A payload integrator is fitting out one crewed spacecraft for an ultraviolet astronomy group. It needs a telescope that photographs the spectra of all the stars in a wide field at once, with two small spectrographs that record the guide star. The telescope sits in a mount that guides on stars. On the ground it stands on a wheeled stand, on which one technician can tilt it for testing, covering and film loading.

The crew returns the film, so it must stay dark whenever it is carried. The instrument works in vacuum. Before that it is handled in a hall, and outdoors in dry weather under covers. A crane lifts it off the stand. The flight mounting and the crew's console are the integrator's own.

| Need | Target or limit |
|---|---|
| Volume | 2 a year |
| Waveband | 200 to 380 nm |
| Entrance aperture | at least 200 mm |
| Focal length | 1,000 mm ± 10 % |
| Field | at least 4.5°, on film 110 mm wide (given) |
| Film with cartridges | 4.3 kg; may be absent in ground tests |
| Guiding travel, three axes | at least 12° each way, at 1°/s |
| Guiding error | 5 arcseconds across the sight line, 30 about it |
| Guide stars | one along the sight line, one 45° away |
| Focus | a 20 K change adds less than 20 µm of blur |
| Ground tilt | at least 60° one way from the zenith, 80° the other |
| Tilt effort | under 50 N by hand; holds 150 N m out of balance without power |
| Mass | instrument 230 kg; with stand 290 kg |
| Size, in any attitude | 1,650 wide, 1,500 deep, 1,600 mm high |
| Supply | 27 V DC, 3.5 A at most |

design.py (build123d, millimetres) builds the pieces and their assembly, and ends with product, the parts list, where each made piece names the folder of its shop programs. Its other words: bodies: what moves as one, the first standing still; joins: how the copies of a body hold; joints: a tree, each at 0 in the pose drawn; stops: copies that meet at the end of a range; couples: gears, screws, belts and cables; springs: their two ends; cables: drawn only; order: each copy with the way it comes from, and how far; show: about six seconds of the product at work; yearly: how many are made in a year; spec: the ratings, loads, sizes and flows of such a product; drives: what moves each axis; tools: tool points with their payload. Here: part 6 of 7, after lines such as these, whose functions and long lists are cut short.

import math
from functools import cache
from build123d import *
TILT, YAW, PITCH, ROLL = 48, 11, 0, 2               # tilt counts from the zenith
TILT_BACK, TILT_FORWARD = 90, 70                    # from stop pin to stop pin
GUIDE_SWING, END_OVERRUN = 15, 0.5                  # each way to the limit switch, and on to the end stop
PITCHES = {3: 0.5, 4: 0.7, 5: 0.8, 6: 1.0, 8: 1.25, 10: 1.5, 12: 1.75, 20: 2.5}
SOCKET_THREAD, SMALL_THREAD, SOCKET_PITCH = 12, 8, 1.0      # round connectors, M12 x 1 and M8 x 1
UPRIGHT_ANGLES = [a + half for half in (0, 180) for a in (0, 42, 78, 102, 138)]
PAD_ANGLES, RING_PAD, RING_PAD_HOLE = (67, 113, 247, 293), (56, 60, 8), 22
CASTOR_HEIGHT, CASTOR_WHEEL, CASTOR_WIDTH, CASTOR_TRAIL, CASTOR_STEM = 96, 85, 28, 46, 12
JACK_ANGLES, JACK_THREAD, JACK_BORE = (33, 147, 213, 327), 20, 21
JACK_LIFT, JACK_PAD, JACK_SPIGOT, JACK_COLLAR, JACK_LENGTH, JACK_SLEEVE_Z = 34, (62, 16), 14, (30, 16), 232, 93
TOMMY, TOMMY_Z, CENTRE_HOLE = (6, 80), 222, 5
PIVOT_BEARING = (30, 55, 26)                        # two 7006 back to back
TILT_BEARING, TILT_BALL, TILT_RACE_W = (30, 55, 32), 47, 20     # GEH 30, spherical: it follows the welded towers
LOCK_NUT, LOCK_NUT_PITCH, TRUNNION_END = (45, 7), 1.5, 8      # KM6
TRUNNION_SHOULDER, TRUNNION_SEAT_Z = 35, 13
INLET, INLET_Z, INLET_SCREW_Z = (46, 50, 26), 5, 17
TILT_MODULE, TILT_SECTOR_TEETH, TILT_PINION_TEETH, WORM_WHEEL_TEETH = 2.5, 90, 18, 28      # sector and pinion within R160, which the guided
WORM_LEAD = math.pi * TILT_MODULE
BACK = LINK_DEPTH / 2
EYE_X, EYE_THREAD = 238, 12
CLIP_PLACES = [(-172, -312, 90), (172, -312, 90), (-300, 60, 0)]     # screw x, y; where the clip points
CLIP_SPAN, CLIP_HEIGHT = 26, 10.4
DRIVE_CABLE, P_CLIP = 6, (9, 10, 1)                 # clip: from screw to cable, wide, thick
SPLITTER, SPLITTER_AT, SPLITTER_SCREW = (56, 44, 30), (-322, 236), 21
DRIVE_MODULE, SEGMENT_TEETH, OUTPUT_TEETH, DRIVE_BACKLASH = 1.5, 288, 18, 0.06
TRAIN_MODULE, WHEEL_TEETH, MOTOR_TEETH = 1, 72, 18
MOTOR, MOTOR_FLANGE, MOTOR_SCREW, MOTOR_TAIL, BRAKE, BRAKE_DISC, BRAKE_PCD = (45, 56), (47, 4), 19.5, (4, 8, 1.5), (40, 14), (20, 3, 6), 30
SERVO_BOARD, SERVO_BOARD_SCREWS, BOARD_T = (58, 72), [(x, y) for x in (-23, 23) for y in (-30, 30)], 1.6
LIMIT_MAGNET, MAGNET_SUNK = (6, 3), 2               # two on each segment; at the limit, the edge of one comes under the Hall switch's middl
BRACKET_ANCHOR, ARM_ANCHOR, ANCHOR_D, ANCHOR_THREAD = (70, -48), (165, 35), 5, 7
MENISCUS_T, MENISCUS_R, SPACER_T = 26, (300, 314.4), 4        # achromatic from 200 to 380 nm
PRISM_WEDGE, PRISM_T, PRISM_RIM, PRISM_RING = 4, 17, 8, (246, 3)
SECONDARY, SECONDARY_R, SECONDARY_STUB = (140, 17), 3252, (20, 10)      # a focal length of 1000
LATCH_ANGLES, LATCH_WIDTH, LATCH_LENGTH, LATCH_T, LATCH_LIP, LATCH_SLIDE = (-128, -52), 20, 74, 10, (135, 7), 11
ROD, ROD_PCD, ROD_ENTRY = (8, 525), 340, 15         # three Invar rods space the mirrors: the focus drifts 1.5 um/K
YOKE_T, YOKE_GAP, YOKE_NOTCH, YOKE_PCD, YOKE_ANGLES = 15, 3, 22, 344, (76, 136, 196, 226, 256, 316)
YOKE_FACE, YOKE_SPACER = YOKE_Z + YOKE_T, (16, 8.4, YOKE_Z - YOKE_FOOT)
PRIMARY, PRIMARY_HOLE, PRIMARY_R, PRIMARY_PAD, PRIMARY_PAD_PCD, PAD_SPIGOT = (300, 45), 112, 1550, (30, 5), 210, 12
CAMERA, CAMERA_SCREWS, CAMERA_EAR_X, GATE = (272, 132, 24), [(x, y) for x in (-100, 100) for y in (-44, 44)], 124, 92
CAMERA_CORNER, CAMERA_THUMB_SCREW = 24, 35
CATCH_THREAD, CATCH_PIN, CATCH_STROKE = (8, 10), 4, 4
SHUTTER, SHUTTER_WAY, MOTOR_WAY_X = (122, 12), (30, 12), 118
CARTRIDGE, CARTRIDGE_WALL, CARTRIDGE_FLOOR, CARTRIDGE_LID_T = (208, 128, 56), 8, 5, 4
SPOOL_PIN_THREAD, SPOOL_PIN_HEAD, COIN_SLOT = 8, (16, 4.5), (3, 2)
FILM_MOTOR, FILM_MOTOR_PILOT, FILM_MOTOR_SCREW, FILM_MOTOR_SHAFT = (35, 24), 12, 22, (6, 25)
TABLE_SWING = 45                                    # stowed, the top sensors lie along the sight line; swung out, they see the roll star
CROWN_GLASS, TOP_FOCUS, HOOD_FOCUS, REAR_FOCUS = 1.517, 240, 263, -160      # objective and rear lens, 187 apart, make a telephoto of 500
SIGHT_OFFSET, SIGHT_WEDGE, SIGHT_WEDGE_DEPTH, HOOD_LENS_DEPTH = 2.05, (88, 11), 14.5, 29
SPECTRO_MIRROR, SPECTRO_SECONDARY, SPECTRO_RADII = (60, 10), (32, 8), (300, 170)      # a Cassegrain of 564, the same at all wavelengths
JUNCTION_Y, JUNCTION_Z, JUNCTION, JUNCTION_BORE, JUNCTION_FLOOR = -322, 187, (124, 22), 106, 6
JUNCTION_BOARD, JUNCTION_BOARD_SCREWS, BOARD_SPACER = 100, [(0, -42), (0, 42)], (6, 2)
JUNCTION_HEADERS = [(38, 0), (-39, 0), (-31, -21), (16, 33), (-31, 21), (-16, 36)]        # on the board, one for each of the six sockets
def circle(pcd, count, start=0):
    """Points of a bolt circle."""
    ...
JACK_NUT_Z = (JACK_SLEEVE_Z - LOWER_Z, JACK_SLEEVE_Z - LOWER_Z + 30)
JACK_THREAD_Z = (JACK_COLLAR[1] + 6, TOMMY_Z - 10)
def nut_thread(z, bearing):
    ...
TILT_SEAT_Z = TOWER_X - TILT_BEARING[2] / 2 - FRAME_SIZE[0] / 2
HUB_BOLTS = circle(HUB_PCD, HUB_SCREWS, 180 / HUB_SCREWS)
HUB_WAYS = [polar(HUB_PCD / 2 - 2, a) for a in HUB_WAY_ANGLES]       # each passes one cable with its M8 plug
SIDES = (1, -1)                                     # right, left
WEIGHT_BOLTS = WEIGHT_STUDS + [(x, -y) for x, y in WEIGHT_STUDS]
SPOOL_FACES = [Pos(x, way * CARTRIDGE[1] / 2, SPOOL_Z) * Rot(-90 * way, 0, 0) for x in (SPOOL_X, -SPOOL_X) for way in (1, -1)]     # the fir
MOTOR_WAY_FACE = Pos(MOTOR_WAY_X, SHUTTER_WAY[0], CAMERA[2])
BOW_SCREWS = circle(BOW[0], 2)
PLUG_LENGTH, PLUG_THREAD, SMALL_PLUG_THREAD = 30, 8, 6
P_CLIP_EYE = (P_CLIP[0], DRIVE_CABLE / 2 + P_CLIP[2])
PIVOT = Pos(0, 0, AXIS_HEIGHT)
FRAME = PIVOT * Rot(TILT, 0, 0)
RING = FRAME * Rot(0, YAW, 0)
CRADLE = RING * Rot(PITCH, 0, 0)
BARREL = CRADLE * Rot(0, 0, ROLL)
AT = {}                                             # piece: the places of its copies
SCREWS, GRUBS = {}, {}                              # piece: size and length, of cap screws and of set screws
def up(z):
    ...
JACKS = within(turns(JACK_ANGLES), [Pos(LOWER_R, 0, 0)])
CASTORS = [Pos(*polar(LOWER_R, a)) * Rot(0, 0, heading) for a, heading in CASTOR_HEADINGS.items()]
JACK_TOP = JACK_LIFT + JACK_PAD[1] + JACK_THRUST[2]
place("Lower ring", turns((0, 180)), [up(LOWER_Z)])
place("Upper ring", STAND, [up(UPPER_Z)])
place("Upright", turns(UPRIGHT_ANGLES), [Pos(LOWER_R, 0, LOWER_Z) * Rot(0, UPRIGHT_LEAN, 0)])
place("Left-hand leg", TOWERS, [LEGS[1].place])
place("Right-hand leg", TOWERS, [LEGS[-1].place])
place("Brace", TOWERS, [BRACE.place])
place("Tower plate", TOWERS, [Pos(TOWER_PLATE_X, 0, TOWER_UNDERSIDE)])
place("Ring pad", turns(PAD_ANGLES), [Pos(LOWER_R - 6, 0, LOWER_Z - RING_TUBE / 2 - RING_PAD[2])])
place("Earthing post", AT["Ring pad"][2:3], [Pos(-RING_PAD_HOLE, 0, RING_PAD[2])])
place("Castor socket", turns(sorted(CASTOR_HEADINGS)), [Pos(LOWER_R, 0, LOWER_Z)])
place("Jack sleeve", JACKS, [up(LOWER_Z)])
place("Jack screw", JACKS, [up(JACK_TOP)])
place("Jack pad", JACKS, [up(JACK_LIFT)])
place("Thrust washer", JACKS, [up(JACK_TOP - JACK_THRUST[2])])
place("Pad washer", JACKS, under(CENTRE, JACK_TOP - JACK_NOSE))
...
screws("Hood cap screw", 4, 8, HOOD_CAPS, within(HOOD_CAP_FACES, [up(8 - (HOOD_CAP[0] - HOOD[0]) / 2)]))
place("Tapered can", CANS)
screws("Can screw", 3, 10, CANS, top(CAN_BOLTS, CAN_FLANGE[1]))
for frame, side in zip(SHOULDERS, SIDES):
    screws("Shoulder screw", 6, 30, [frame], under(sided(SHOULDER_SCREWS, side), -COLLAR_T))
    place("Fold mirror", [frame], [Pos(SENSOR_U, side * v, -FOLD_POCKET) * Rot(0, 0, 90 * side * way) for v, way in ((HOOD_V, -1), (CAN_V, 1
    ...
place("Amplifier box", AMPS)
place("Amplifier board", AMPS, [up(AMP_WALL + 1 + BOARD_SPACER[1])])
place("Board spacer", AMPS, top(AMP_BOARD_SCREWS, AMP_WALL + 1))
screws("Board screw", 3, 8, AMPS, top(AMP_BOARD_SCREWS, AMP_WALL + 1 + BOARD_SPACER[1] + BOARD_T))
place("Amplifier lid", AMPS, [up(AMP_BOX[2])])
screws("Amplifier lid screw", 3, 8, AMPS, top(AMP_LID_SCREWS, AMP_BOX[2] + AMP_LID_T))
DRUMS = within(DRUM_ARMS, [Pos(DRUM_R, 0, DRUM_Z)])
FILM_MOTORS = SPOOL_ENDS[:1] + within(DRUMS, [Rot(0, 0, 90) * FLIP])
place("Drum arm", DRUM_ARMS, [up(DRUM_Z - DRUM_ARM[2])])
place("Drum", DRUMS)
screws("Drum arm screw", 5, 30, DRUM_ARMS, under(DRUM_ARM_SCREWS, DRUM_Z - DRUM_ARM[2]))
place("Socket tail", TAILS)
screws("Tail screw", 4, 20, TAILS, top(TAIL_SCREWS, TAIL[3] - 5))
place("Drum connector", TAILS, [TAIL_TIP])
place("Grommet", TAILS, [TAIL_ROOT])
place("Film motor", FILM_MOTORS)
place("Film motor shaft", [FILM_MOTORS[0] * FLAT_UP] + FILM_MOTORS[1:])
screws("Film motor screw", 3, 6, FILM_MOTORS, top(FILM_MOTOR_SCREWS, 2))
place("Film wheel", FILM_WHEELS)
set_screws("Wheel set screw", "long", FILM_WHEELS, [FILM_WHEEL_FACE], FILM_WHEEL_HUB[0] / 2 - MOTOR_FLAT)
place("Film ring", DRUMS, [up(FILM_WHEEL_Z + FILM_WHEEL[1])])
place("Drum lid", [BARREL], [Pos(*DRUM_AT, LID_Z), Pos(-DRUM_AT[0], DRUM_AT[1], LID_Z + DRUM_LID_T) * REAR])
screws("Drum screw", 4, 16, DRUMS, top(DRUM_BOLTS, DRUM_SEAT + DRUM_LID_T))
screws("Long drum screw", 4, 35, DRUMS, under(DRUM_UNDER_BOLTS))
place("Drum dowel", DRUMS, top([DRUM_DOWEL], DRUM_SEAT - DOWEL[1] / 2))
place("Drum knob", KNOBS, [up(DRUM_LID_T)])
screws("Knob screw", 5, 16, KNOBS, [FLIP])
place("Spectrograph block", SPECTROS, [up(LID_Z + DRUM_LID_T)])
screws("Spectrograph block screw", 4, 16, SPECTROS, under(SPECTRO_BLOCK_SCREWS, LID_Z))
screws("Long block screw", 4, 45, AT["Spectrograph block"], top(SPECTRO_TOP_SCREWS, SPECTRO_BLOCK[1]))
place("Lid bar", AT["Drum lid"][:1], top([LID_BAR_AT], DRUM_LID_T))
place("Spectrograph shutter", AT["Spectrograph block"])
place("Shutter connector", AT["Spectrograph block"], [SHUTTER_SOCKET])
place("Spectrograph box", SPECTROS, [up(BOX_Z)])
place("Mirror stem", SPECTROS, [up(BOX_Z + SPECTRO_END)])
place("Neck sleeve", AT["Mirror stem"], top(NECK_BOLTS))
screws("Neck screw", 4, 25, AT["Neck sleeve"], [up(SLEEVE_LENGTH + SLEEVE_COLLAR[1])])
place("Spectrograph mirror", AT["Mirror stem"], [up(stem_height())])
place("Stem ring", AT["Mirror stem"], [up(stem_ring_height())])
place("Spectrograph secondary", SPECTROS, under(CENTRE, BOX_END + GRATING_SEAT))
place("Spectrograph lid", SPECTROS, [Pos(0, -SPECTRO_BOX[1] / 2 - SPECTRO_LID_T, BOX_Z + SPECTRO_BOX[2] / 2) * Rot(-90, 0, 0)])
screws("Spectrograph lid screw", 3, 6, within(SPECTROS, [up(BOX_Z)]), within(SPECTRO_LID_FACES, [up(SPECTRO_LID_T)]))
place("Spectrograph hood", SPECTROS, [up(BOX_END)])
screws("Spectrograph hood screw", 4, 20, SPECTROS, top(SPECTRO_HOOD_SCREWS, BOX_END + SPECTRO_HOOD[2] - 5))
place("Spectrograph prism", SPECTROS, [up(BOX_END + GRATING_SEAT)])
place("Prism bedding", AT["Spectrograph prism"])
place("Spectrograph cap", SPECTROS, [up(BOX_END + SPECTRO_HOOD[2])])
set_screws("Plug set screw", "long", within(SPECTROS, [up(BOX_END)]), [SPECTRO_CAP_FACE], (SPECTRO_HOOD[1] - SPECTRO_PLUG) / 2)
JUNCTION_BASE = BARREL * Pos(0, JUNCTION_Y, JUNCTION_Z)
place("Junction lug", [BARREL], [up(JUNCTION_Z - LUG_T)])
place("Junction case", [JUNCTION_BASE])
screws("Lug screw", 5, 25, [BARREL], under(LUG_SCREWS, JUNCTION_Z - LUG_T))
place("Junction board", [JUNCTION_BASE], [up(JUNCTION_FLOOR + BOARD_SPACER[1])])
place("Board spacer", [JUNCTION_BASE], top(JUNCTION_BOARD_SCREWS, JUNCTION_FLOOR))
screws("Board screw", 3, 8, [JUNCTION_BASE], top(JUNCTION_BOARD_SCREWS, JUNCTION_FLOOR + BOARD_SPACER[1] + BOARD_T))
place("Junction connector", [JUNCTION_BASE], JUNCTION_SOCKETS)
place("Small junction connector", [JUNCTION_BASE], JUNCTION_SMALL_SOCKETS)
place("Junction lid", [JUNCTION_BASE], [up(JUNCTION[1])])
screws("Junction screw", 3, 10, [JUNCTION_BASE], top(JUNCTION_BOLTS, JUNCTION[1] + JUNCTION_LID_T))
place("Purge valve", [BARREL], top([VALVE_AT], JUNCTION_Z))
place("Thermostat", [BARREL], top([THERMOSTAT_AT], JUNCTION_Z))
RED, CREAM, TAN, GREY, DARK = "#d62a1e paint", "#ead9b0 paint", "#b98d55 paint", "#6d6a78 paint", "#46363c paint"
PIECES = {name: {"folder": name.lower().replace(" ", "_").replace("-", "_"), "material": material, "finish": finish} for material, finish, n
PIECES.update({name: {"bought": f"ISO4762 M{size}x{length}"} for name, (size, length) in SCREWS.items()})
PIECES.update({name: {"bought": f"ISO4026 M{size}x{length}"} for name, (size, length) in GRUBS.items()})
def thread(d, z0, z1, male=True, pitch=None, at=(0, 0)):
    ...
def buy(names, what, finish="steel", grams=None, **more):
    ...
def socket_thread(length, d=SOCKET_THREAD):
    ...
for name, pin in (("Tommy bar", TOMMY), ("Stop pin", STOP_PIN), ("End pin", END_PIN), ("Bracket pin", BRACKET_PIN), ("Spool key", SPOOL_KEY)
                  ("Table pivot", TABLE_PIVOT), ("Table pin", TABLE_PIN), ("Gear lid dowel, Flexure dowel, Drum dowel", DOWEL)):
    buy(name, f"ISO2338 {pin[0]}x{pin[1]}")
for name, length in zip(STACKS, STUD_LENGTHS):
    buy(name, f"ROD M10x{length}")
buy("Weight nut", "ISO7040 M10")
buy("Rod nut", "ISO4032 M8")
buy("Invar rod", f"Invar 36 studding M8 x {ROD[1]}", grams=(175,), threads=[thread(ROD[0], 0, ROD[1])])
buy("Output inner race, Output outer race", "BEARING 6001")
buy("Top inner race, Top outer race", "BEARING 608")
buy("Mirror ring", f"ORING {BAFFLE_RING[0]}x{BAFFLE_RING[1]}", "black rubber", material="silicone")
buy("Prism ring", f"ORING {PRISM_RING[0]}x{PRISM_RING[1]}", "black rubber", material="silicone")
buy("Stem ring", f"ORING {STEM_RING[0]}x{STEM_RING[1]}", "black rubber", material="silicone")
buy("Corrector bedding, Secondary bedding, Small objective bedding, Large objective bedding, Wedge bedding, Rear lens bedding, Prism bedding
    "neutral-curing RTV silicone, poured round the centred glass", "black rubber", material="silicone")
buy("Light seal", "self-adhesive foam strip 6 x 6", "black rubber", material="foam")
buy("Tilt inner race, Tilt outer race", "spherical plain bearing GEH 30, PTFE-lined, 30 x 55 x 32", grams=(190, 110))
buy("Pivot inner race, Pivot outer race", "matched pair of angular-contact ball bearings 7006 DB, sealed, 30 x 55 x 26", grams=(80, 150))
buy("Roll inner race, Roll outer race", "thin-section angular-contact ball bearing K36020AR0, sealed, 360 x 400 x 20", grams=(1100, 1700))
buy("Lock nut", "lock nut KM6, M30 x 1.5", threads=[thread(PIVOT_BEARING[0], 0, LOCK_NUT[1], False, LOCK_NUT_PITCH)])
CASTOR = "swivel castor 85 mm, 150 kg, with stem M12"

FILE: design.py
buy("Castor stem", CASTOR, RED, (110,), threads=[thread(CASTOR_STEM, CASTOR_HEIGHT, CASTOR_HEIGHT + 20)])
buy("Pale castor fork, Pale castor wheel", CASTOR, "#f3ecd4 paint", (300, 350))
buy("Red castor fork", CASTOR, RED, (300,))
buy("Dark castor wheel", CASTOR, "#5a4038 plastic", (350,))
buy("Tilt bush", "flanged sintered bronze bush 20 x 26 x 20", "bronze", (33,))
buy("Table bush", "PTFE-lined flanged bush 10 x 12 x 12", "bronze", (4,))
buy("Tilt key", "parallel key DIN 6885 A 5 x 5")
buy("Drive key", "parallel key DIN 6885 A 3 x 3")
buy("Wheel washer, Pad washer", "large washer 6.4 x 22 x 1.6")
buy("Block washer", "heavy washer 8.4 x 24 x 4")
buy("Thrust washer", "PTFE-lined thrust washer 14 x 26 x 1.5", "bronze")
buy("Yoke spacer", "steel spacer {} x {} x {}".format(*YOKE_SPACER))
buy("Handle screw", "shoulder screw ISO 7379, 8 x 60, M6", threads=[thread(6, 0, -11)])
buy("Crank washer", "large washer ISO 7093, 5.4 x 15")
buy("Disc spring", "disc spring DIN 2093 B 25 x 12.2 x 0.9, free height 1.6", "blackened steel")
buy("Bracket anchor, Arm anchor, Segment anchor", "grooved spring anchor M5", threads=[thread(ANCHOR_D, 0, -ANCHOR_THREAD)])
buy("Ear anchor", "grooved spring anchor M5, long", threads=[thread(ANCHOR_D, 0, -ANCHOR_THREAD)])
buy("Lifting eye", "lifting eye bolt DIN 580 M12", RED, (180,), threads=[thread(EYE_THREAD, 0, -20)])
buy("Earthing post", "earthing terminal post M8", RED, (50,), threads=[thread(8, 0, -RING_PAD[2])])
buy("Latch screw", "knurled thumb screw DIN 653 M5 x 30", RED, threads=[thread(5, 0, -30)])
buy("Cartridge screw", f"knurled thumb screw DIN 653 M5 x {CAMERA_THUMB_SCREW}", threads=[thread(5, 0, -CAMERA_THUMB_SCREW)])
buy("Catch, Catch pin, Worm catch, Worm catch pin", "indexing plunger M8 x 1, pin 4, with its spring", grams=(6,) * 4)
for name in ("Catch", "Worm catch"):
    PIECES[name]["threads"] = socket_thread(CATCH_THREAD[1], CATCH_THREAD[0])
buy("Bow handle", "bow handle, 88 centres, M5", "aluminium", (32,), threads=[thread(5, 0, 12, False, at=at) for at in BOW_SCREWS])
buy("Supply inlet", "supply socket, keyed, 37 pins, in its surface housing, 27 V 10 A", "#f0b48c paint", (140,))
buy("Harness splitter", "potted harness junction with keyed plugs, 27 V 10 A", CREAM, (120,))
buy("Cable clip", "saddle cable clip 26 x 10", "white plastic", (3,), material="PA6")
buy("P-clip", "P-clip for cable 6 mm, 10 wide, M4", "white plastic", (1,), material="PA6")
buy("Servo motor, Servo shaft", "DC servo motor 27 V 10 W, 50 ohm, 0.05 N m/A, with tachometer and planetary gearhead 236:1, 2 N m", "black paint", (430, 14))
PIECES["Servo motor"]["threads"] = [thread(3, MOTOR[1], MOTOR[1] - 8, False, at=at) for at in circle(BRAKE_PCD, 2)]

buy("Brake, Brake disc", "power-off motor brake 27 V 3 W, set to slip at 0.006 N m", grams=(95, 6))     # 90 N m on the axis: it slips before the gearhead's 2 N m
buy("Potentiometer, Potentiometer shaft", "precision potentiometer 10 kohm, 3 turns, with a sprung blade on its shaft", "#28466e plastic", (25, 3))
buy("Limit switch", "Hall-effect limit switch 5 V, open collector, on at 60 mT of either pole, blind to plain steel", "black plastic", (12,))
buy("Limit magnet", f"MAGNET {LIMIT_MAGNET[0]}x{LIMIT_MAGNET[1]}")
CONNECTOR = "keyed push-pull connector M12 x 1, 24 pins, 1 A, with plug"
buy("Module connector, Shoulder connector, Wing connector, Drum connector", CONNECTOR, "#8a7468 paint", (25,) * 4, threads=socket_thread(PLUG_THREAD))
buy("Junction connector", CONNECTOR, "brass", (25,), threads=socket_thread(PLUG_THREAD))
buy("Camera connector, Post connector, Shutter connector, Small junction connector, Table connector", "keyed push-pull connector M8 x 1, 8 pins, 1 A, with plug", "black plastic", (10,) * 5,
    threads=socket_thread(SMALL_PLUG_THREAD, SMALL_THREAD))
buy("Purge valve", "dry-gas purge valve M12 x 1", "brass", (150,), threads=socket_thread(10))
buy("Thermostat", "screw-in thermostat M12 x 1, 27 V 2 A", DARK, (70,), threads=socket_thread(10))
buy("Film motor, Film motor shaft", "stepping gear motor 27 V 3 W, 0.3 N m, with a flat on its shaft", grams=(110, 8))
buy("Table motor, Table motor output", "DC worm gear motor 27 V 0.15 A, self-locking, 1 rpm, 6 N m, 9 N m at its current limit, hollow output 10 with flats", "black paint", (340, 30))
buy("Shutter", "electromagnetic leaf shutter, shut without power, 90 mm aperture, 27 V 4 W", "black paint", (260,))
buy("Spectrograph shutter", "electromagnetic leaf shutter, shut without power, 12 mm aperture, 27 V 1.5 W", "black paint", (30,))
buy("Chopper", "hollow-shaft knife-edge chopper with field stop and phase pick-up, 27 V 3 W", "black paint", (150,))
buy("Photomultiplier", "photomultiplier tube 30 mm with potted divider", "clear", (60,), material="glass")
buy("High-voltage supply", "potted high-voltage supply, 27 V to 1200 V, 2 W", "black plastic", (170,))
buy("Grommet", "push-in grommet 10 x 8", "black rubber", material="silicone")
buy("Large grommet", "push-in grommet 18 x 14", "black rubber", material="silicone")
buy("Board spacer", "spacer 6 x 3.2 x 2", "brass")
buy("Neck sleeve", "headed steel compression limiter M4, 7 x 4")
buy("Film", "ultraviolet film, 110 mm wide", "#5b4636 plastic", (10,), material="PET", flexible=True)
buy("Film ring", "ultraviolet film disc 160 x 112", "#5b4636 plastic", (4,), material="PET")
for name, what, finish, grams in (
        ("Primary mirror", f"glass-ceramic mirror 300 mm, radius {PRIMARY_R}, conic constant +0.55, aluminised", "chrome", 6400),
        ("Secondary mirror", f"convex fused-silica mirror 140 mm with centring stub and edge rebate, radius {SECONDARY_R}, aluminised", "chrome", 570),
        ("Meniscus", f"fused-silica meniscus 256 mm, radii {MENISCUS_R[0]} and {MENISCUS_R[1]}", "clear", 2700), ("Objective prism", "quartz prism 256 mm, 4 degree wedge", "clear", 1820),
        ("Small objective", f"cemented achromat, 60 mm aperture, f {TOP_FOCUS}", "clear", 80), ("Large objective", f"cemented achromat, 80 mm aperture, f {HOOD_FOCUS}", "clear", 150),
        ("Rear lens", f"negative achromat 30 mm, f {REAR_FOCUS}", "clear", 7), ("Spectrograph prism", f"quartz prism 60 mm, {PRISM_WEDGE} degree wedge", "clear", 55),
        ("Sight wedge", f"cemented achromatic wedge {SIGHT_WEDGE[0]} mm, deviation {SIGHT_OFFSET} degrees", "clear", 190),
        ("Spectrograph mirror", f"paraboloid mirror 60 mm with centre hole, radius {SPECTRO_RADII[0]}, aluminised", "chrome", 50),
        ("Spectrograph secondary", f"convex hyperboloid mirror 32 mm, radius {SPECTRO_RADII[1]}, conic constant -2.97, aluminised", "chrome", 14),
        ("Fold mirror", "glass mirror prism 50 mm, 45 degrees", "chrome", 175), ("Alignment mirror", "glass mirror 36 x 2", "chrome", 5)):
    buy(name, what, finish, (grams,), material="glass")
PIECES["Jack screw"]["threads"] = [thread(JACK_THREAD, *JACK_THREAD_Z)]
PIECES["Jack sleeve"]["threads"] = [thread(JACK_THREAD, *JACK_NUT_Z, False)]
for name, seat_z, bearing in (("Trunnion", TRUNNION_SEAT_Z, PIVOT_BEARING), ("Tilt trunnion", TILT_SEAT_Z, TILT_BEARING)):
    PIECES[name]["threads"] = [thread(bearing[0], *nut_thread(seat_z, bearing), pitch=LOCK_NUT_PITCH)]
PIECES["Spool pin"]["threads"] = [thread(SPOOL_PIN_THREAD, -2, -CARTRIDGE_WALL)]
PIECES["Cartridge"]["threads"] = [{**thread(SPOOL_PIN_THREAD, 0, 0, False), "from": list(face.position), "to": list((face * up(-CARTRIDGE_WALL)).position)} for face in SPOOL_FACES[1:]]
PIECES["Rear yoke"]["threads"] = [thread(10, YOKE_T, 0, False, at=at) for at in WEIGHT_BOLTS]


def copies(names, share=(0, 1)):
    """The copies of these pieces; share (k, n) takes the k-th of n equal shares of each. A copy's own name stands for itself."""
    k, n = share
    return [copy for name in names.split(", ") for copy in
            ([f"{name}-{c + 1}" for c in range(k * len(AT[name]) // n, (k + 1) * len(AT[name]) // n)] if name in AT else [name])]


def place_of(copy):
    name, number = copy.rsplit("-", 1)
    return AT[name][int(number) - 1]


def spot(frame, point=(0, 0, 0)):
    return [round(v, 4) for v in (frame * Pos(*point)).position]


def way_of(frame, way=(0, 0, 1)):
    return [round(v, 6) + 0 for v in (frame * Pos(*way)).position - frame.position]


# What moves as one
AXES, CARRIERS, FILMS, CORNERS = ("yaw", "pitch", "roll"), ("frame", "ring", "barrel"), ("camera film", "right film", "left film"), (1, 2, 3, 4)
FORKS, WHEELS = (f"Pale castor {p}-1, Red castor {p}-1, Red castor {p}-2, Pale castor {p}-2".replace("Red castor wheel", "Dark castor wheel") for p in ("fork", "wheel"))
LATCH_NAMES = ("left latch", "right latch")
BODIES = {}


def ride(bodies, names):
    """Shares the copies out evenly."""
    for k, body in enumerate(bodies):
        BODIES.setdefault(body, []).extend(copies(names, (k, len(bodies))))


WELDMENT = "Lower ring, Upper ring, Upright, Left-hand leg, Right-hand leg, Brace, Tower plate, Ring pad, Castor socket, Jack sleeve"
ride(["stand"], WELDMENT + ", Castor stem, Trunnion block, Block screw, Supply inlet, Inlet screw, Tilt arm, Tilt arm screw, Tilt nose, Tilt case, Tilt case screw, "
                           "Tilt bush, Tilt cover, Tilt cover screw, Worm bush, Worm bush screw, Lock block, Lock screw, Worm catch, Mesh guard, Guard screw, Blanking screw, Blanking plate, Blanking plate screw, Block washer, Tilt outer race, Tilt cap, Earthing post")
ride(["frame"], "Outer frame, Tilt trunnion, Tilt sector, Sector tail, Stop pin, Sector screw, Tilt trunnion screw, Yaw cap, Yaw cap screw, Lifting eye, Cable clip, Clip screw, "
                "Harness splitter, Splitter screw, Bonding screw, Tilt inner race")
ride(["ring"], "Inner ring, Bearing cap")
ride(["cradle"], "Roll cradle, Roll outer race, Front clamp ring, Rear clamp ring, Clamp ring screw, Roll post, Roll post screw, Segment anchor")
ride(["ring", "cradle", "cradle"], "Segment, Segment screw, End pin, Limit magnet")
ride(["frame", "ring"], "Pivot outer race, P-clip, P-clip screw")
ride(["frame", "ring", "cradle"], "Lock nut")
ride(["stand", "ring"], "Cap screw")
ride(["frame", "ring"], "Drive bracket, Bracket screw, Bracket anchor")
for carrier, axis in zip(CARRIERS, AXES):
    ride([carrier], f"{axis.title()} spring")
ride(["ring", "cradle"], "Trunnion, Trunnion screw, Pivot inner race, Segment arm, Segment arm screw, Arm anchor")
ride(CARRIERS, "Limit switch, Limit screw, Gear case, Output outer race, Top outer race, Servo board, Servo board screw, Gear lid, Gear lid dowel, Gear lid screw, Module screw, "
               "Servo motor, Motor screw, Brake, Brake screw, Potentiometer, Potentiometer screw, Module connector, Bay cover, Bay cover screw, Bracket pin")
for carrier, grommet in zip(CARRIERS, copies("Large grommet")):
    ride([carrier], grommet)
ride([f"{axis} pinion" for axis in AXES], "Output pinion, Output inner race, Top inner race, Drive key, Gear wheel, Potentiometer shaft")
ride([f"{axis} rotor" for axis in AXES], "Servo shaft, Motor pinion, Pinion set screw, Brake disc")
# The crank turns with the worm, short of the clutch's slip
ride(["crank"], "Worm, Crank, Clutch disc, Disc spring, Crank washer, Crank screw, Handle screw")
ride(["crank handle"], "Crank handle")
ride(["tilt pinion"], "Tilt shaft, Tilt key, Worm wheel, Wheel washer, Wheel screw")
ride(FILMS, "Film motor shaft")
ride(FILMS[:1], "Spool-1, Spool key-1")
ride(FILMS[1:], "Film wheel, Wheel set screw, Film ring")
ride(["supply spool"], "Spool-2, Spool key-2")
ride(["catch"], "Catch pin")
ride(["worm catch"], "Worm catch pin")
ride(["roll sensors"], "Sensor table, Table pivot, Table shaft, Table pin, Table motor output, Top cover, Top cover screw")
ride(["roll sensors"], "Top block, Top tube, Top tube screw, Small objective, Small objective bedding, Top cap, Cap set screw, Cap vent screw, Alignment mirror, "
                       "Detector can, Detector screw, Side post, Post screw, Post connector, Post cap, Grommet-2, Grommet-3, Grommet-4, Grommet-5")
ride(["roll sensors", "barrel"], "Chopper, Boresight screw, Photomultiplier, High-voltage supply")
ride(LATCH_NAMES, "Cover latch")
ride(["cover"], "Main cover, Cover grip, Grip screw")
ride([f"jack {k}" for k in CORNERS], "Jack screw, Pad washer, Pad screw")
ride([f"pad {k}" for k in CORNERS], "Jack pad, Thrust washer")
ride([f"jack {CORNERS[-1]}"], "Tommy bar")
for k, fork, wheel in zip(CORNERS, copies(FORKS), copies(WHEELS)):
    BODIES[f"castor {k}"], BODIES[f"wheel {k}"] = [fork], [wheel]
BODIES["barrel"] += [copy for name in AT for copy in copies(name) if not any(copy in body for body in BODIES.values())]


JOINS = []


def join(kind, names, others):
    """Copy by copy; one copy on either side goes with all of the other."""
    names, others = copies(names), copies(others)
    count = max(len(names), len(others))
    JOINS.extend([names[k * len(names) // count], others[k * len(others) // count], kind] for k in range(count))


join("weld", "Lower ring-2", "Lower ring-1")
for name in ("Upright", "Ring pad", "Castor socket", "Jack sleeve"):
    join("weld", name, "Lower ring")
join("weld", "Upright, Left-hand leg, Right-hand leg", "Upper ring")
join("weld", "Brace", f"Upright-1, Upright-{len(UPRIGHT_ANGLES) // 2 + 1}")
for strut_name in ("Left-hand leg", "Right-hand leg", "Brace"):
    join("weld", strut_name, "Tower plate")
join("weld", "Hub flange-1, Collar, Drum arm, Junction lug", "Front tube")
join("weld", "Hub flange-2, Rear flange", "Rear tube")
join("weld", "Sector tail", "Tilt sector")
for inner, outer in (("Tommy bar", "Jack screw-4"), ("Stop pin", "Tilt sector"), ("Tilt nose", "Tilt arm"), ("Tilt bush", "Tilt nose, Tilt case"),
                     ("Trunnion", "Pivot inner race"), ("Tilt outer race", "Trunnion block"), ("End pin", "Segment"), ("Bracket pin", "Drive bracket, Roll bracket"),
                     ("Output pinion", "Output inner race"), ("Output pinion", "Top inner race"), ("Output outer race", "Gear case"),
                     ("Top outer race", "Gear lid"), ("Mirror pad", "Mirror plate"), ("Platen pin", "Platen"),
                     ("Camera stud", "Mirror plate"), ("Spool key", "Spool"), ("Large grommet", "Bay cover, Wing"),
                     ("Table bush", "Collar"), ("Table pivot, Table shaft, Table pin", "Sensor table"), ("Gear lid dowel", "Gear case"), ("Drum dowel", "Drum"),
                     ("Flexure dowel", "Mirror plate, Rear flange"),
                     ("Grommet", "Camera body, Detector can-1, Detector can-1, Detector can-2, Detector can-2, Socket tail")):
    join("press", inner, outer)
# Glass and electric units are bedded in silicone, the film discs lie on adhesive tape, and retaining compound takes up the play of the keyed gear wheels and the guide pivots' outer rings.
# Every screw that stays in is set with medium threadlocker.
for glued, on in (("Front cell, Meniscus, Objective prism", "Corrector bedding"), ("Secondary mirror", "Meniscus"), ("Secondary baffle, Secondary mirror", "Secondary bedding"),
                  ("Small objective bedding", "Small objective"), ("Small objective bedding", "Top tube"), ("Large objective bedding", "Large objective"), ("Large objective bedding", "Hood"),
                  ("Wedge bedding", "Sight wedge"), ("Wedge bedding", "Hood"), ("Rear lens bedding", "Rear lens"), ("Rear lens bedding", "Lens holder"),
                  ("Limit magnet", "Segment"), ("Fold mirror", "Collar"),
                  ("High-voltage supply", "Side post, Collar, Collar"), ("Post cap", "Side post"), ("Photomultiplier", "Detector can, Tapered can"),
                  ("Spectrograph secondary", "Spectrograph prism"), ("Prism bedding", "Spectrograph prism"), ("Prism bedding", "Spectrograph hood"),
                  ("Spectrograph shutter", "Spectrograph block"), ("Film ring", "Film wheel"), ("Alignment mirror", "Top cap-1"), ("Gear wheel", "Output pinion"),
                  ("Lid bar", "Drum lid-1"), ("Light seal", "Rear flange"), ("Pivot outer race", "Outer frame, Outer frame, Inner ring, Inner ring")):
    join("glue", glued, on)


def hinge(name, on, frame, way=(0, 0, 1), moves=None, **more):
    return {"name": name, "type": "hinge", "on": on, "moves": moves or name, "at": spot(frame), "axis": way_of(frame, way), **more}


def slide(name, frame, way, travel, **more):
    return {**hinge(name, "barrel", frame, way, **more), "type": "slide", "range": [0, travel]}


def swing(half, pose):
    return [-half - pose, half - pose]


ABOVE, BELOW, OUTWARD = (0, 0, 1), (0, 0, -1), (1, 0, 0)

TILT_RATIO, WORM_RATIO = -TILT_PINION_TEETH / TILT_SECTOR_TEETH, 1 / WORM_WHEEL_TEETH
TILT_RANGE = [-TILT_BACK - TILT, TILT_FORWARD - TILT]
# A jack's range ends where its pad meets the floor; its thread goes on for 40 more, which lift the castors clear
JACK_RANGE = [-360 * JACK_LIFT / PITCHES[JACK_THREAD], 360 * (JACK_SLEEVE_Z - JACK_TOP - JACK_COLLAR[1]) / PITCHES[JACK_THREAD]]
JOINTS = [
    hinge("tilt", "stand", PIVOT, (1, 0, 0), "frame", range=TILT_RANGE),
    hinge("yaw", "frame", FRAME, (0, 1, 0), "ring", range=swing(GUIDE_SWING, YAW)),
    hinge("pitch", "ring", RING, (1, 0, 0), "cradle", range=swing(GUIDE_SWING, PITCH)),
    hinge("roll", "cradle", CRADLE, moves="barrel", range=swing(GUIDE_SWING, ROLL)),
    hinge("roll sensors", "barrel", TABLE_ENDS[1], range=[0, TABLE_SWING]),
    *[slide(latch, frame, OUTWARD, LATCH_SLIDE, holds_by=[f"Latch screw-{k}", f"Cover latch-{k}"]) for k, (latch, frame) in enumerate(zip(LATCH_NAMES, LATCHES), 1)],
    slide("cover", AT["Main cover"][0], ABOVE, 200, comes_out=True, after=dict.fromkeys(LATCH_NAMES, LATCH_SLIDE), holds_by=["Cover latch-1", "Main cover-1"]),
    slide("catch", AT["Catch"][0], ABOVE, CATCH_STROKE, holds_by=["Catch-1", "Catch pin-1"]),
    {**slide("worm catch", AT["Worm catch"][0], BELOW, CATCH_STROKE, holds_by=["Worm catch-1", "Worm catch pin-1"]), "on": "stand"},
    hinge("tilt pinion", "stand", TILT_GEAR),
    hinge("crank", "stand", WORM, range=sorted(end / TILT_RATIO / WORM_RATIO for end in TILT_RANGE)),
    hinge("crank handle", "crank", AT["Crank handle"][0]),
    *[hinge(f"{axis} pinion", on, frame) for axis, on, frame in zip(AXES, CARRIERS, OUTPUTS)],
    *[hinge(f"{axis} rotor", on, frame) for axis, on, frame in zip(AXES, CARRIERS, ROTORS)],
    *[hinge(film, "barrel", frame) for film, frame in zip(FILMS, FILM_MOTORS)],
    hinge("supply spool", "barrel", SPOOL_ENDS[2]),
    *[hinge(f"castor {k}", "stand", frame) for k, frame in zip(CORNERS, CASTORS)],
    *[hinge(f"wheel {k}", f"castor {k}", frame * CASTOR_AXLE) for k, frame in zip(CORNERS, CASTORS)],
    *[{**hinge(f"jack {k}", "stand", frame * up(JACK_SLEEVE_Z)), "type": "screw", "pitch": PITCHES[JACK_THREAD], "range": JACK_RANGE} for k, frame in zip(CORNERS, JACKS)],
    *[hinge(f"pad {k}", f"jack {k}", frame) for k, frame in zip(CORNERS, AT["Thrust washer"])],
]
STOPS = [{"joint": "tilt", "at": end, "between": [pin, "Trunnion block-1"]} for end, pin in zip(TILT_RANGE, ("Stop pin-2", "Stop pin-1"))]
STOPS += [{"joint": "roll sensors", "at": end, "between": [copy, "Collar-1"]} for end, copy in ((0, "Side post-1"), (TABLE_SWING, "Top block-1"))]
STOPS += [{"joint": latch, "at": end, "between": [f"Cover latch-{k}", f"Latch screw-{k}"]} for k, latch in enumerate(LATCH_NAMES, 1) for end in (0, LATCH_SLIDE)]
STOPS += [{"joint": "catch", "at": end, "between": ["Catch pin-1", "Catch-1"]} for end in (0, CATCH_STROKE)]
STOPS += [{"joint": "worm catch", "at": end, "between": ["Worm catch pin-1", "Worm catch-1"]} for end in (0, CATCH_STROKE)]
COUPLES = [{"follows": "tilt pinion", "drive": "crank", "ratio": WORM_RATIO, "between": ["Worm wheel-1", "Worm-1"]},
           {"follows": "tilt", "drive": "tilt pinion", "ratio": TILT_RATIO, "between": ["Tilt sector-1", "Tilt shaft-1"]}]
for k, (axis, sense) in enumerate(zip(AXES, (-1, 1, -1)), 1):
    COUPLES += [{"follows": f"{axis} pinion", "drive": axis, "ratio": sense * SEGMENT_TEETH / OUTPUT_TEETH, "between": [f"Output pinion-{k}", f"Segment-{k}"]},
                {"follows": f"{axis} rotor", "drive": f"{axis} pinion", "ratio": -WHEEL_TEETH / MOTOR_TEETH, "between": [f"Motor pinion-{k}", f"Gear wheel-{k}"]}]
# 64:1 after the gearhead, which gives 0.6 N m at 0.11 A, and 1.2 at the bridge's limit of 0.21 A.
DRIVE_RATINGS = [{"joint": axis, "by": [f"Servo motor-{k}", f"Servo shaft-{k}"], "rated": 35, "peak": 70, "speed": 1, "brake": True} for k, axis in enumerate(AXES, 1)]
DRIVE_RATINGS += [{"joint": film, "by": [f"Film motor-{k}", f"Film motor shaft-{k}"], "rated": 0.3, "peak": 0.3, "speed": 60} for k, film in enumerate(FILMS, 1)]      # steppers have no reserve
DRIVE_RATINGS += [{"joint": "roll sensors", "by": ["Table motor-1", "Table motor output-1"], "rated": 6, "peak": 9, "speed": 6}]


# Order of assembly
def put(names, way=ABOVE, travel=None, share=(0, 1), singly=False):
    """Each copy comes along way, in its own coordinates; copies of a piece that come the same way share a step."""
    steps = {}
    for copy in copies(names, share):
        name, along = copy.rsplit("-", 1)[0], way_of(place_of(copy), way)
        step = {"put": [], "from": along, "travel": travel or (SCREWS[name][1] + 20 if name in SCREWS else 60)}
        steps.setdefault((copy if singly else name, *along), step)["put"].append(copy)
    return list(steps.values())


def unit(names, way=ABOVE, travel=60, share=(0, 1)):
    """The parts of a bought unit go in together."""
    parts = copies(names, share)
    return [{"put": parts, "from": way_of(place_of(parts[0]), way), "travel": travel}]


def group(name, steps, frame, way=ABOVE, travel=100):
    return [{"group": name, "steps": steps}, {"put": [f"@{name}"], "from": way_of(frame, way), "travel": travel}]


def first(copy):
    return [{"put": [copy]}]


def poured(copy):
    return [{"put": [copy], "in_place": "poured"}]


def led_in(copy, frame, *moves):
    return [{"put": [copy], "path": [way_of(frame, move) for move in moves]}]


def tilt_pivot(k):
    share = (k, 2)
    block = first(f"Trunnion block-{k + 1}") + unit("Tilt inner race, Tilt outer race", share=share) + put("Blanking plate, Blanking plate screw") * (1 - k)
    return group(f"block {k + 1}", block, BLOCKS[k]) + put("Lock nut", share=(k, 6)) + put("Tilt cap", share=share) + put("Cap screw", share=(k, 4))


def guide_pivot(k):
    """The bearings are pressed on by their inner rings, on the bench."""
    share = (k, 4)
    stub = first(f"Trunnion-{k + 1}") + unit("Pivot inner race, Pivot outer race", share=share) + put(f"Lock nut-{k + 3}")
    return group(f"pivot {k + 1}", stub, GUIDE_PADS[k], travel=130) + put("Trunnion screw", travel=150, share=share)


def segment(k):
    return group(f"{AXES[k]} segment", first(f"Segment-{k + 1}") + put("End pin, Limit magnet", share=(k, 3)) + put("Segment anchor")[:k // 2], SEGMENT_FRAMES[k], travel=60) + put("Segment screw", share=(k, 3))


def hub_screws(k):
    return [step for copy, (x, y) in zip(copies("Hub screw", (k, 2)), HUB_BOLTS) for step in led_in(copy, place_of(copy), (0, 0, 35), (x, y, 0))]


def servo_module(k):
    n, share = k + 1, (k, 3)
    lid = first(f"Gear lid-{n}") + unit("Top inner race, Top outer race", BELOW, 20, share)
    motor = [{"put": copies("Servo motor, Servo shaft", share)}] + put("Motor pinion", BELOW, 30, share) + put("Pinion set screw", share=share)
    motor += unit("Brake, Brake disc", share=share) + put("Brake screw", share=share)
    steps = (first(f"Gear case-{n}") + put("Gear lid dowel", share=share) + unit("Output inner race, Output outer race", share=share) + put("Output pinion", BELOW, share=share)
             + led_in(f"Drive key-{n}", OUTPUTS[k], (5, 0, 0), (0, 0, 40)) + put("Gear wheel, Servo board, Servo board screw", share=share)
             + group(f"{AXES[k]} lid", lid, MODULES[k], travel=30) + put("Gear lid screw", share=share) + group(f"{AXES[k]} motor", motor, MODULES[k], travel=40)
             + put("Motor screw", travel=90, share=share) + unit("Potentiometer, Potentiometer shaft", share=share) + put("Potentiometer screw", share=share)
             + group(f"{AXES[k]} bay", first(f"Bay cover-{n}") + put(f"Module connector-{n}, Large grommet-{n}"), MODULES[k]) + put("Bay cover screw", share=share))
    return group(f"{AXES[k]} module", steps, MODULES[k], travel=60) + put("Module screw", share=share)


def bracket(k, copy, way):
    return group(f"{AXES[k]} bracket", first(copy) + put("Bracket pin, Limit switch, Limit screw", share=(k, 3)), DRIVES[k], way)


def guide_drive(k):
    """k is 0 for yaw, 1 for pitch."""
    share = (k, 2)
    return (put("Segment arm", OUTWARD, share=share) + put("Segment arm screw", travel=220, share=share) + segment(k) + put("Arm anchor", share=share)
            + bracket(k, f"Drive bracket-{k + 1}", OUTWARD) + put("Bracket screw", travel=240, share=share)
            + led_in(f"Bracket anchor-{k + 1}", AT["Bracket anchor"][k], (0, 0, 10), (0, 150, 0), (300, 0, 0)) + put(f"{AXES[k].title()} spring", (0, 1, 0), 150) + servo_module(k))


def detector(can, k):
    return first(can) + put("Photomultiplier, Chopper", BELOW, 130, (k, 4)) + put("Boresight screw", share=(k, 4))


def top_sensor(k):
    n, share = k + 1, (k, 2)
    post = first(f"Side post-{n}") + put("High-voltage supply", travel=100, share=(k, 4))
    steps = (first(f"Top block-{n}") + put("Top tube, Top tube screw, Small objective", share=share) + poured(f"Small objective bedding-{n}") + group(f"post {n}", post, TOPS[k], OUTWARD, 30)
             + put("Post screw, Post connector, Post cap, Top cap, Cap set screw, Cap vent screw", share=share) + put("Alignment mirror, Top cover, Top cover screw") * (1 - k))
    can = detector(f"Detector can-{n}", k) + put(f"Grommet-{2 * n}, Grommet-{2 * n + 1}")
    return group(f"top sensor {n}", steps, BARREL) + group(f"detector {n}", can, DETECTORS[k]) + put("Detector screw", share=share)


def amplifier(k):
    n, share = k + 1, (k, 2)
    steps = (first(f"Amplifier box-{n}") + put("Board spacer", share=(k, 3)) + put("Amplifier board", share=share)
             + put("Board screw", travel=50, share=(k, 3)) + put("Amplifier lid, Amplifier lid screw", share=share))
    return group(f"amplifier {n}", steps, AMPS[k]) + put("Amplifier screw", share=share)


def shoulder_sensor(k):
    n, share, side = k + 1, (k, 2), SIDES[k]
    steps = (first(("Right shoulder-1", "Left shoulder-1")[k]) + put("Hood, Hood screw, Large objective", share=share) + poured(f"Large objective bedding-{n}")
             + put("Sight wedge", share=share) + poured(f"Wedge bedding-{n}")
             + group(f"can {n}", detector(f"Tapered can-{n}", k + 2), CANS[k]) + put("Can screw, Hood cap, Hood cap screw, Shoulder connector", share=share)
             + put("Wing", (0, 0, side), share=share) + put(f"Wing screw, Wing connector, Large grommet-{n + 3}", share=share) + put("Sight vane, Vane screw") * k)
    holder = group(f"lens holder {n}", first(f"Lens holder-{n}") + put(f"Rear lens-{n}") + poured(f"Rear lens bedding-{n}"), BARREL) + put("Holder screw, Fold mirror", share=share)
    return holder + put("High-voltage supply", share=(k + 2, 4)) + group(f"shoulder {n}", steps, BARREL) + put("Shoulder screw", share=share)


def spectrograph(k):
    n, share = k + 1, (k, 2)
    block = first(f"Spectrograph block-{n}") + put("Spectrograph shutter", BELOW, share=share) + put("Shutter connector", share=share)
    head = first(f"Drum lid-{n}") + put("Drum knob, Knob screw", share=share) + group(f"shutter block {n}", block, BARREL) + put("Spectrograph block screw, Long block screw", share=share)
    head += put("Lid bar") * (1 - k)
    prism = first(f"Spectrograph prism-{n}") + put("Spectrograph secondary", share=share)
    steps = (first(f"Drum-{n}") + put("Drum dowel", share=share) + unit("Film motor, Film motor shaft", share=(n, 3)) + put("Film motor screw", share=(n, 3))
             + put(f"Socket tail, Tail screw, Drum connector, Grommet-{n + 5}, Film wheel, Wheel set screw, Film ring", travel=30, share=share)
             + group(f"drum lid {n}", head, BARREL) + put("Drum screw, Long drum screw, Spectrograph box", share=share)
             + put("Mirror stem, Neck sleeve, Neck screw, Spectrograph mirror, Stem ring", travel=160, share=share)
             + put("Spectrograph lid", BELOW, share=share) + put("Spectrograph lid screw, Spectrograph hood, Spectrograph hood screw", share=share)
             + group(f"prism {n}", prism, BARREL) + poured(f"Prism bedding-{n}") + put("Spectrograph cap, Plug set screw", share=share))
    return group(f"spectrograph {n}", steps, DRUMS[k], OUTWARD, 200) + put("Drum arm screw", share=share)


SECONDARY_CELL = first("Secondary baffle-1") + put("Secondary mirror", travel=100) + poured("Secondary bedding-1")
OPTICS = first("Meniscus-1") + group("secondary", SECONDARY_CELL, AT["Secondary mirror"][0])
MAIN_COVER = first("Main cover-1") + put("Cover grip, Grip screw")
JUNCTION_DRUM = (first("Junction case-1") + put("Board spacer", share=(2, 3)) + put("Junction board") + put("Board screw", share=(2, 3))
                 + put("Junction connector, Small junction connector, Junction lid, Junction screw"))
FRONT_SECTION = (first("Front tube-1") + put("Hub flange-1", BELOW) + put("Collar") + put("Drum arm", OUTWARD) + put("Junction lug", (0, -1, 0))
                 + put("Front cell") + group("corrector", OPTICS, BARREL, travel=150) + put("Optic spacer, Objective prism")
                 + poured("Corrector bedding-1") + put("Prism ring, Retainer, Front ring, Cell screw")
                 + put("Table bush, Sensor table, Table pivot, Table shaft, Table pin") + unit("Table motor, Table motor output") + put("Table motor screw, Table connector")
                 + group("junction drum", JUNCTION_DRUM, BARREL) + put("Lug screw, Purge valve, Thermostat")
                 + [step for k in (0, 1) for step in top_sensor(k) + amplifier(k) + shoulder_sensor(k) + spectrograph(k)]
                 + group("main cover", MAIN_COVER, BARREL) + put("Cover latch, Latch screw", travel=100))
REAR_SECTION = first("Rear tube-1") + put("Hub flange-2", BELOW) + put("Rear flange, Light seal")
MIRROR_CELL = (first("Mirror plate-1") + put("Camera stud") + put("Flexure dowel", share=(0, 2)) + put("Flexure", BELOW) + put("Flexure screw", share=(0, 2))
               + put("Mirror pad, Primary mirror, Mirror ring, Primary baffle, Baffle screw"))
CAMERA_BODY = first("Camera body-1") + put("Shutter", BELOW) + put("Shutter set screw, Camera connector, Grommet-1")
FILM_CAMERA = (first("Cartridge-1") + group("camera body", CAMERA_BODY, CASSETTE, BELOW) + put("Camera screw, Platen", travel=60)
               + [step for n in (1, 2) for step in group(f"spool {n}", first(f"Spool-{n}") + put(f"Spool key-{n}"), CASSETTE)] + put("Spool pin")
               + unit("Film motor, Film motor shaft", share=(0, 3)) + put("Film motor screw", share=(0, 3)) + [{"put": ["Film-1"], "in_place": "wound"}]
               + put("Platen pin, Platen spring", travel=70) + group("cartridge lid", first("Cartridge lid-1") + put("Bow handle, Bow screw"), CASSETTE)
               + put("Cartridge lid screw", travel=70))
OUTER_FRAME = first("Outer frame-1") + put("Lifting eye, Cable clip, Clip screw, Harness splitter, Splitter screw, Bonding screw")
SECTOR = first("Tilt sector-1") + put("Sector tail", OUTWARD) + put("Stop pin")
INSTRUMENT = (first("Barrel hub-1") + unit("Roll inner race, Roll outer race", share=(0, 2)) + put("Roll cradle", BELOW, 100) + unit("Roll inner race, Roll outer race", share=(1, 2))
              + put("Front clamp ring") + put("Rear clamp ring", BELOW) + put("Clamp ring screw")
              + group("front section", FRONT_SECTION, BARREL) + hub_screws(0) + group("rear section", REAR_SECTION, BEHIND) + hub_screws(1)
              + put("Roll post, Roll post screw", travel=180) + segment(2)
              + put("Inner ring", BELOW, 300) + guide_pivot(2) + guide_pivot(3) + put("Bearing cap") + put("Cap screw", share=(1, 2))
              + group("outer frame", OUTER_FRAME, FRAME, BELOW, 350) + guide_pivot(0) + guide_pivot(1) + put("Yaw cap, Yaw cap screw, P-clip, P-clip screw")
              + put("Invar rod", travel=ROD[1]) + put("Rod nut", share=(0, 2))
              + group("mirror cell", MIRROR_CELL, BEHIND, travel=340) + put("Rod nut, Flexure dowel, Flexure screw", travel=60, share=(1, 2))
              + put("Yoke spacer") + group("yoke", first("Rear yoke-1") + put("Ear anchor"), BEHIND) + put("Yoke screw") + put("Roll spring", OUTWARD, 120)
              + guide_drive(0) + guide_drive(1) + bracket(2, "Roll bracket-1", ABOVE) + put("Roll bracket screw") + servo_module(2)
              + put("Short stud, Long stud") + put("Trim weight", travel=180, singly=True) + put("Weight nut")
              + group("camera", FILM_CAMERA, CASSETTE, travel=160) + unit("Catch, Catch pin", travel=30) + put("Cartridge screw", travel=70)
              + put("Tilt trunnion") + group("sector", SECTOR, TILT_PADS[0]) + put("Sector screw, Tilt trunnion screw") + tilt_pivot(0) + tilt_pivot(1))

TILT_DRIVE = (first("Tilt arm-1") + put("Tilt nose", BELOW) + put("Tilt bush-1") + put("Tilt case, Tilt case screw, Blanking screw") + put("Mesh guard", BELOW) + put("Guard screw") + put("Tilt bush-2") + put("Tilt shaft", BELOW, 300)
              + led_in("Tilt key-1", TILT_SHAFT, (6, 0, 0), (0, 0, 60)) + put("Worm wheel, Wheel washer, Wheel screw")
              + [{**put("Worm", travel=130)[0], "lead": WORM_LEAD, "at": spot(WORM)}] + put("Worm bush, Worm bush screw, Lock block, Lock screw")
              + unit("Worm catch, Worm catch pin", travel=30) + put("Tilt cover, Tilt cover screw")
              + put("Clutch disc-1") + group("crank", first("Crank-1") + put("Crank handle, Handle screw", travel=90), CRANK) + put("Clutch disc-2, Disc spring, Crank washer, Crank screw"))
ORDER = (first("Lower ring-1") + put("Lower ring-2") + put("Castor socket, Jack sleeve, Ring pad", BELOW) + put("Upright, Upper ring, Left-hand leg, Right-hand leg, Brace, Tower plate")
         + [step for k in CORNERS for step in unit(f"Castor stem-{k}, {copies(FORKS)[k - 1]}, {copies(WHEELS)[k - 1]}", BELOW)]
         + put("Jack screw", BELOW, JACK_LENGTH) + put("Thrust washer, Jack pad", BELOW) + put("Pad washer, Pad screw, Earthing post") + put("Tommy bar", travel=TOMMY[1])
         + group("instrument", INSTRUMENT, PIVOT, travel=700) + put("Block washer, Block screw, Supply inlet, Inlet screw")
         + group("tilt gear", TILT_DRIVE, BLOCKS[0], travel=120) + put("Tilt arm screw"))


# Electrics: one rail, 27 V and 3 A at most, from the spacecraft through the Supply inlet. The console, with its stop switch and fuses, stays in the
# spacecraft; the stop switch opens the drives' rail, and the brakes close. Each plug takes one cable; the leads part behind its socket.
#   supply cable     inlet > Harness splitter, with a hank in the left tower for the tilt
#   yaw, pitch       splitter > Module connector > Servo board (fuse 1 A; H bridge, limited to 0.21 A) > motor with tachometer, brake (0.11 A), potentiometer, limit switch
#   barrel feed      splitter > Junction connector > Junction board (fuse 1 A; switches for three stepper motors and three shutters, all off until the console enables them)
#   roll             Junction board > Small junction connector > through the hub > Module connector, and on as for yaw and pitch
#   camera           Junction board > Small junction connector > through the hub > Camera connector > film motor, shutter
#   spectrographs    Junction board > Junction connector > Drum connector > drum motor, and > Shutter connector > shutter
#   thermostat       Junction board > Small junction connector > its contact, which warns the console of a barrel that is too warm
#   sensor harness   splitter > Wing connector > Amplifier board, chopper
#   top sensors      Wing connector > Shoulder connector > Post connector > chopper; its signal goes back to the Amplifier board
#   sensor table     Wing connector > Table connector > Table motor, on two cores from the console's reversing switch, which limits it to 0.22 A and cuts it at the stop
# Every cable is multi-core and carries its own return; the thinnest are twisted pairs and quads of PTFE wire.
# The harness's braid, the plugs' shells and the structure are bonded to the spacecraft's hull. Leads are sealed into their grommets with silicone.
# The console compares the sensors' signals with the choppers' phase, and sends each Servo board its demand.
BRAID, SHEATH, BROWN = "#b98a62 rubber", "#3d2a28 rubber", "#6a4a3a rubber"
CABLES = []


def on(body, frame, *points):
    return [(body, Vector(spot(frame, point))) for point in points]


def plug(body, copy, lead=25):
    """Straight out of a connector."""
    return on(body, place_of(copy), (0, 0, PLUG_LENGTH), (0, 0, PLUG_LENGTH + lead))


def socket(body, copy, lead, pin=(0, 0)):
    """Straight out of its back."""
    back = PIECES[copy.rsplit("-", 1)[0]]["threads"][0]["to"][2]
    return on(body, place_of(copy), (*pin, back), (*pin, back - lead))


def clipped(body, copy):
    """Straight through a P-clip."""
    return on(body, place_of(copy), *[(P_CLIP_EYE[0], k * P_CLIP[1] / 2, P_CLIP_EYE[1]) for k in (6, 1, -1, -6)])


def cable(d, finish, corners):
    """Runs from corner to corner, each as round as its legs allow."""
    at = [point for _, point in corners]
    legs = [b - a for a, b in zip(at, at[1:])]
    need = [0] + [math.tan(math.radians(a.get_angle(b)) / 2) + 1e-6 for a, b in zip(legs, legs[1:])] + [0]
    through = [(corners[0][0], at[0], legs[0])]
    for k in range(1, len(legs)):
        reach = need[k] * min(legs[k - 1].length / (need[k - 1] + need[k]), legs[k].length / (need[k] + need[k + 1]))
        through += [(corners[k][0], at[k] + leg.normalized() * way * reach, leg) for way, leg in ((-1, legs[k - 1]), (1, legs[k]))]
    through.append((corners[-1][0], at[-1], legs[-1]))
    kept = [p for k, p in enumerate(through) if k == len(through) - 1 or (through[k + 1][1] - p[1]).length > 0.5]
    CABLES.append({"d": d, "finish": finish, "through": [[body, [round(v, 2) for v in point], [round(v, 4) for v in way.normalized()]] for body, point, way in kept]})


FACE, HARNESS, BRANCH, LEAD = BACK + CLIP_HEIGHT / 2, 10, 5, 2
SPLITTER_LEFT, SPLITTER_RIGHT = (SPLITTER_AT[0] + way * SPLITTER[0] / 2 for way in (-1, 1))
SPLITTER_LOW, SPLITTER_Z = SPLITTER_AT[1] - SPLITTER[1] / 2, BACK + SPLITTER[2] / 2
LANE_X, LANE_Y, LANE = CLIP_PLACES[2][0] - 8 - CLIP_SPAN / 2, CLIP_PLACES[0][1] - 8 - CLIP_SPAN / 2, CLIP_SPAN / 4
INLET_OUT = spot(AT["Supply inlet"][0], (-INLET[0] / 2, 0, INLET[2] / 2))


def along_frame(x, y, *points):
    """From the splitter down the frame's left side to y, and on over its face."""
    return on("frame", FRAME, *[(*point, FACE) for point in ((x, SPLITTER_LOW), (x, y), *points)])


cable(HARNESS, BROWN, on("stand", Pos(), INLET_OUT, (-488, *INLET_OUT[1:]), (-488, -61, 665), (-462, -44, 590), (-495, -50, 215), (-485, 45, 215), (-446, 45, 585), (-470, 165, 510),
                         (-505, 165, 200), (-478, 80, 215), (-455, 90, 520), (-462, 175, 450), (-480, 175, 235), (-455, 100, 250), (-425, 0, 560), (-425, 20, 625), (-385, 80, 635), (-420, 125, 720), (-428, 66, 790))
      + on("frame", FRAME, (-405, 130, 62), (-395, 226, SPLITTER_Z), (SPLITTER_LEFT, 226, SPLITTER_Z)))
# Each of the three harnesses leaves the frame in a free loop, which still has slack with yaw, pitch and roll all at their end stops.
cable(HARNESS, BRAID, along_frame(LANE_X + LANE, -168, (-248, LANE_Y + LANE), (-182, LANE_Y + LANE), (10, LANE_Y + LANE), (115, LANE_Y + LANE))
      + on("barrel", BARREL, (-25, -420, 205), (-118, -410, 236)) + plug("barrel", "Junction connector-1", 36)[::-1])
cable(HARNESS, BRAID, along_frame(LANE_X - LANE, -174, (-259, LANE_Y - LANE), (-185, LANE_Y - LANE), (190, LANE_Y - LANE), (335, LANE_Y - LANE))
      + on("barrel", BARREL, (285, -365, 300), (275, -290, 410), (318, -150, 445)) + plug("barrel", "Wing connector-1", 55)[::-1])
cable(HARNESS, BRAID, along_frame(LANE_X - 3.3 * LANE, -50, (LANE_X - 3.3 * LANE, -130))
      + on("barrel", BARREL, (-355, -135, 260), (-355, -125, 335)) + plug("barrel", "Wing connector-2", 45)[::-1])
cable(DRIVE_CABLE, BRAID, on("frame", FRAME, (SPLITTER_RIGHT, 236, SPLITTER_Z), (-250, 240, SPLITTER_Z), (-240, 250, -62), (-150, 345, -70), (118, 397, -90))
      + plug("frame", "Module connector-1", 45)[::-1])
# The pitch drive's cable is clipped along the frame's back, crosses to the ring in a slack loop beside the yaw axis, and is clipped along the ring
cable(DRIVE_CABLE, BRAID, on("frame", FRAME, (SPLITTER_LEFT, 248, SPLITTER_Z - 6), (-380, 248, SPLITTER_Z - 6), (-378, 262, -56), (-280, 351, -46))
      + clipped("frame", "P-clip-1") + clipped("frame", "P-clip-2") + on("frame", FRAME, (-50, 351, -85), (-85, 340, -125), (-105, 280, -120))
      + on("ring", RING, (-80, 265, -85)) + clipped("ring", "P-clip-3") + on("ring", RING, (-115, 215, -45)) + clipped("ring", "P-clip-4")[::-1]
      + on("ring", RING, (-240, 150, -110), (-330, 135, -180)) + plug("ring", "Module connector-2", 35)[::-1])

# From the junction drum
HEADER_Z = BOARD_SPACER[1] + BOARD_T + 3            # over the floor on which a board stands

for copy, (x, y) in zip(copies("Junction connector, Small junction connector"), JUNCTION_HEADERS):
    under_lid = JUNCTION[1] - LEAD
    cable(LEAD, SHEATH, socket("barrel", copy, 3, (0, 2)) + on("barrel", JUNCTION_BASE, (x, y, under_lid), (x, y, JUNCTION_FLOOR + HEADER_Z - 1)))
for side, (x, y), start, route, end in zip(SIDES, HUB_WAYS, copies("Small junction connector"),
                                           ([(130, -190, -260), (215, -140, -330)], [(-85, -182, -245), (-150, -80, -270), (-182, -10, -268)]),
                                           (plug("barrel", "Module connector-3", 35), plug("barrel", "Camera connector-1", 17))):
    cable(BRANCH, SHEATH, plug("barrel", start, 20) + on("barrel", BARREL, (side * 54, -190, 200), (side * 48, -176, 140), (x, y, 95), (x, y, 62), (x, y, -62), (x, y, -95), (side * 42, -197, -150), *route) + end[::-1])
cable(3, SHEATH, plug("barrel", "Small junction connector-3", 18) + on("barrel", AT["Thermostat"][0], (12, 32, 54), (0, 0, 54), (0, 0, 38)))

# On the camera
cable(LEAD, SHEATH, socket("barrel", "Camera connector-1", CAMERA[0] / 2 - SMALL_PLUG_THREAD - math.sqrt((SHUTTER[0] / 2) ** 2 - SHUTTER_WAY[0] ** 2), (0, -2)))
cable(LEAD, SHEATH, socket("barrel", "Camera connector-1", 13) + on("barrel", CAMERA_BASE * MOTOR_WAY_FACE, (-1, 0, 0), (-1, 0, 40), (-1, 37, 50))
      + on("barrel", FILM_MOTORS[0], (22, -29, 3), (0, -34, 14), (0, -FILM_MOTOR[0] / 2, 14)))
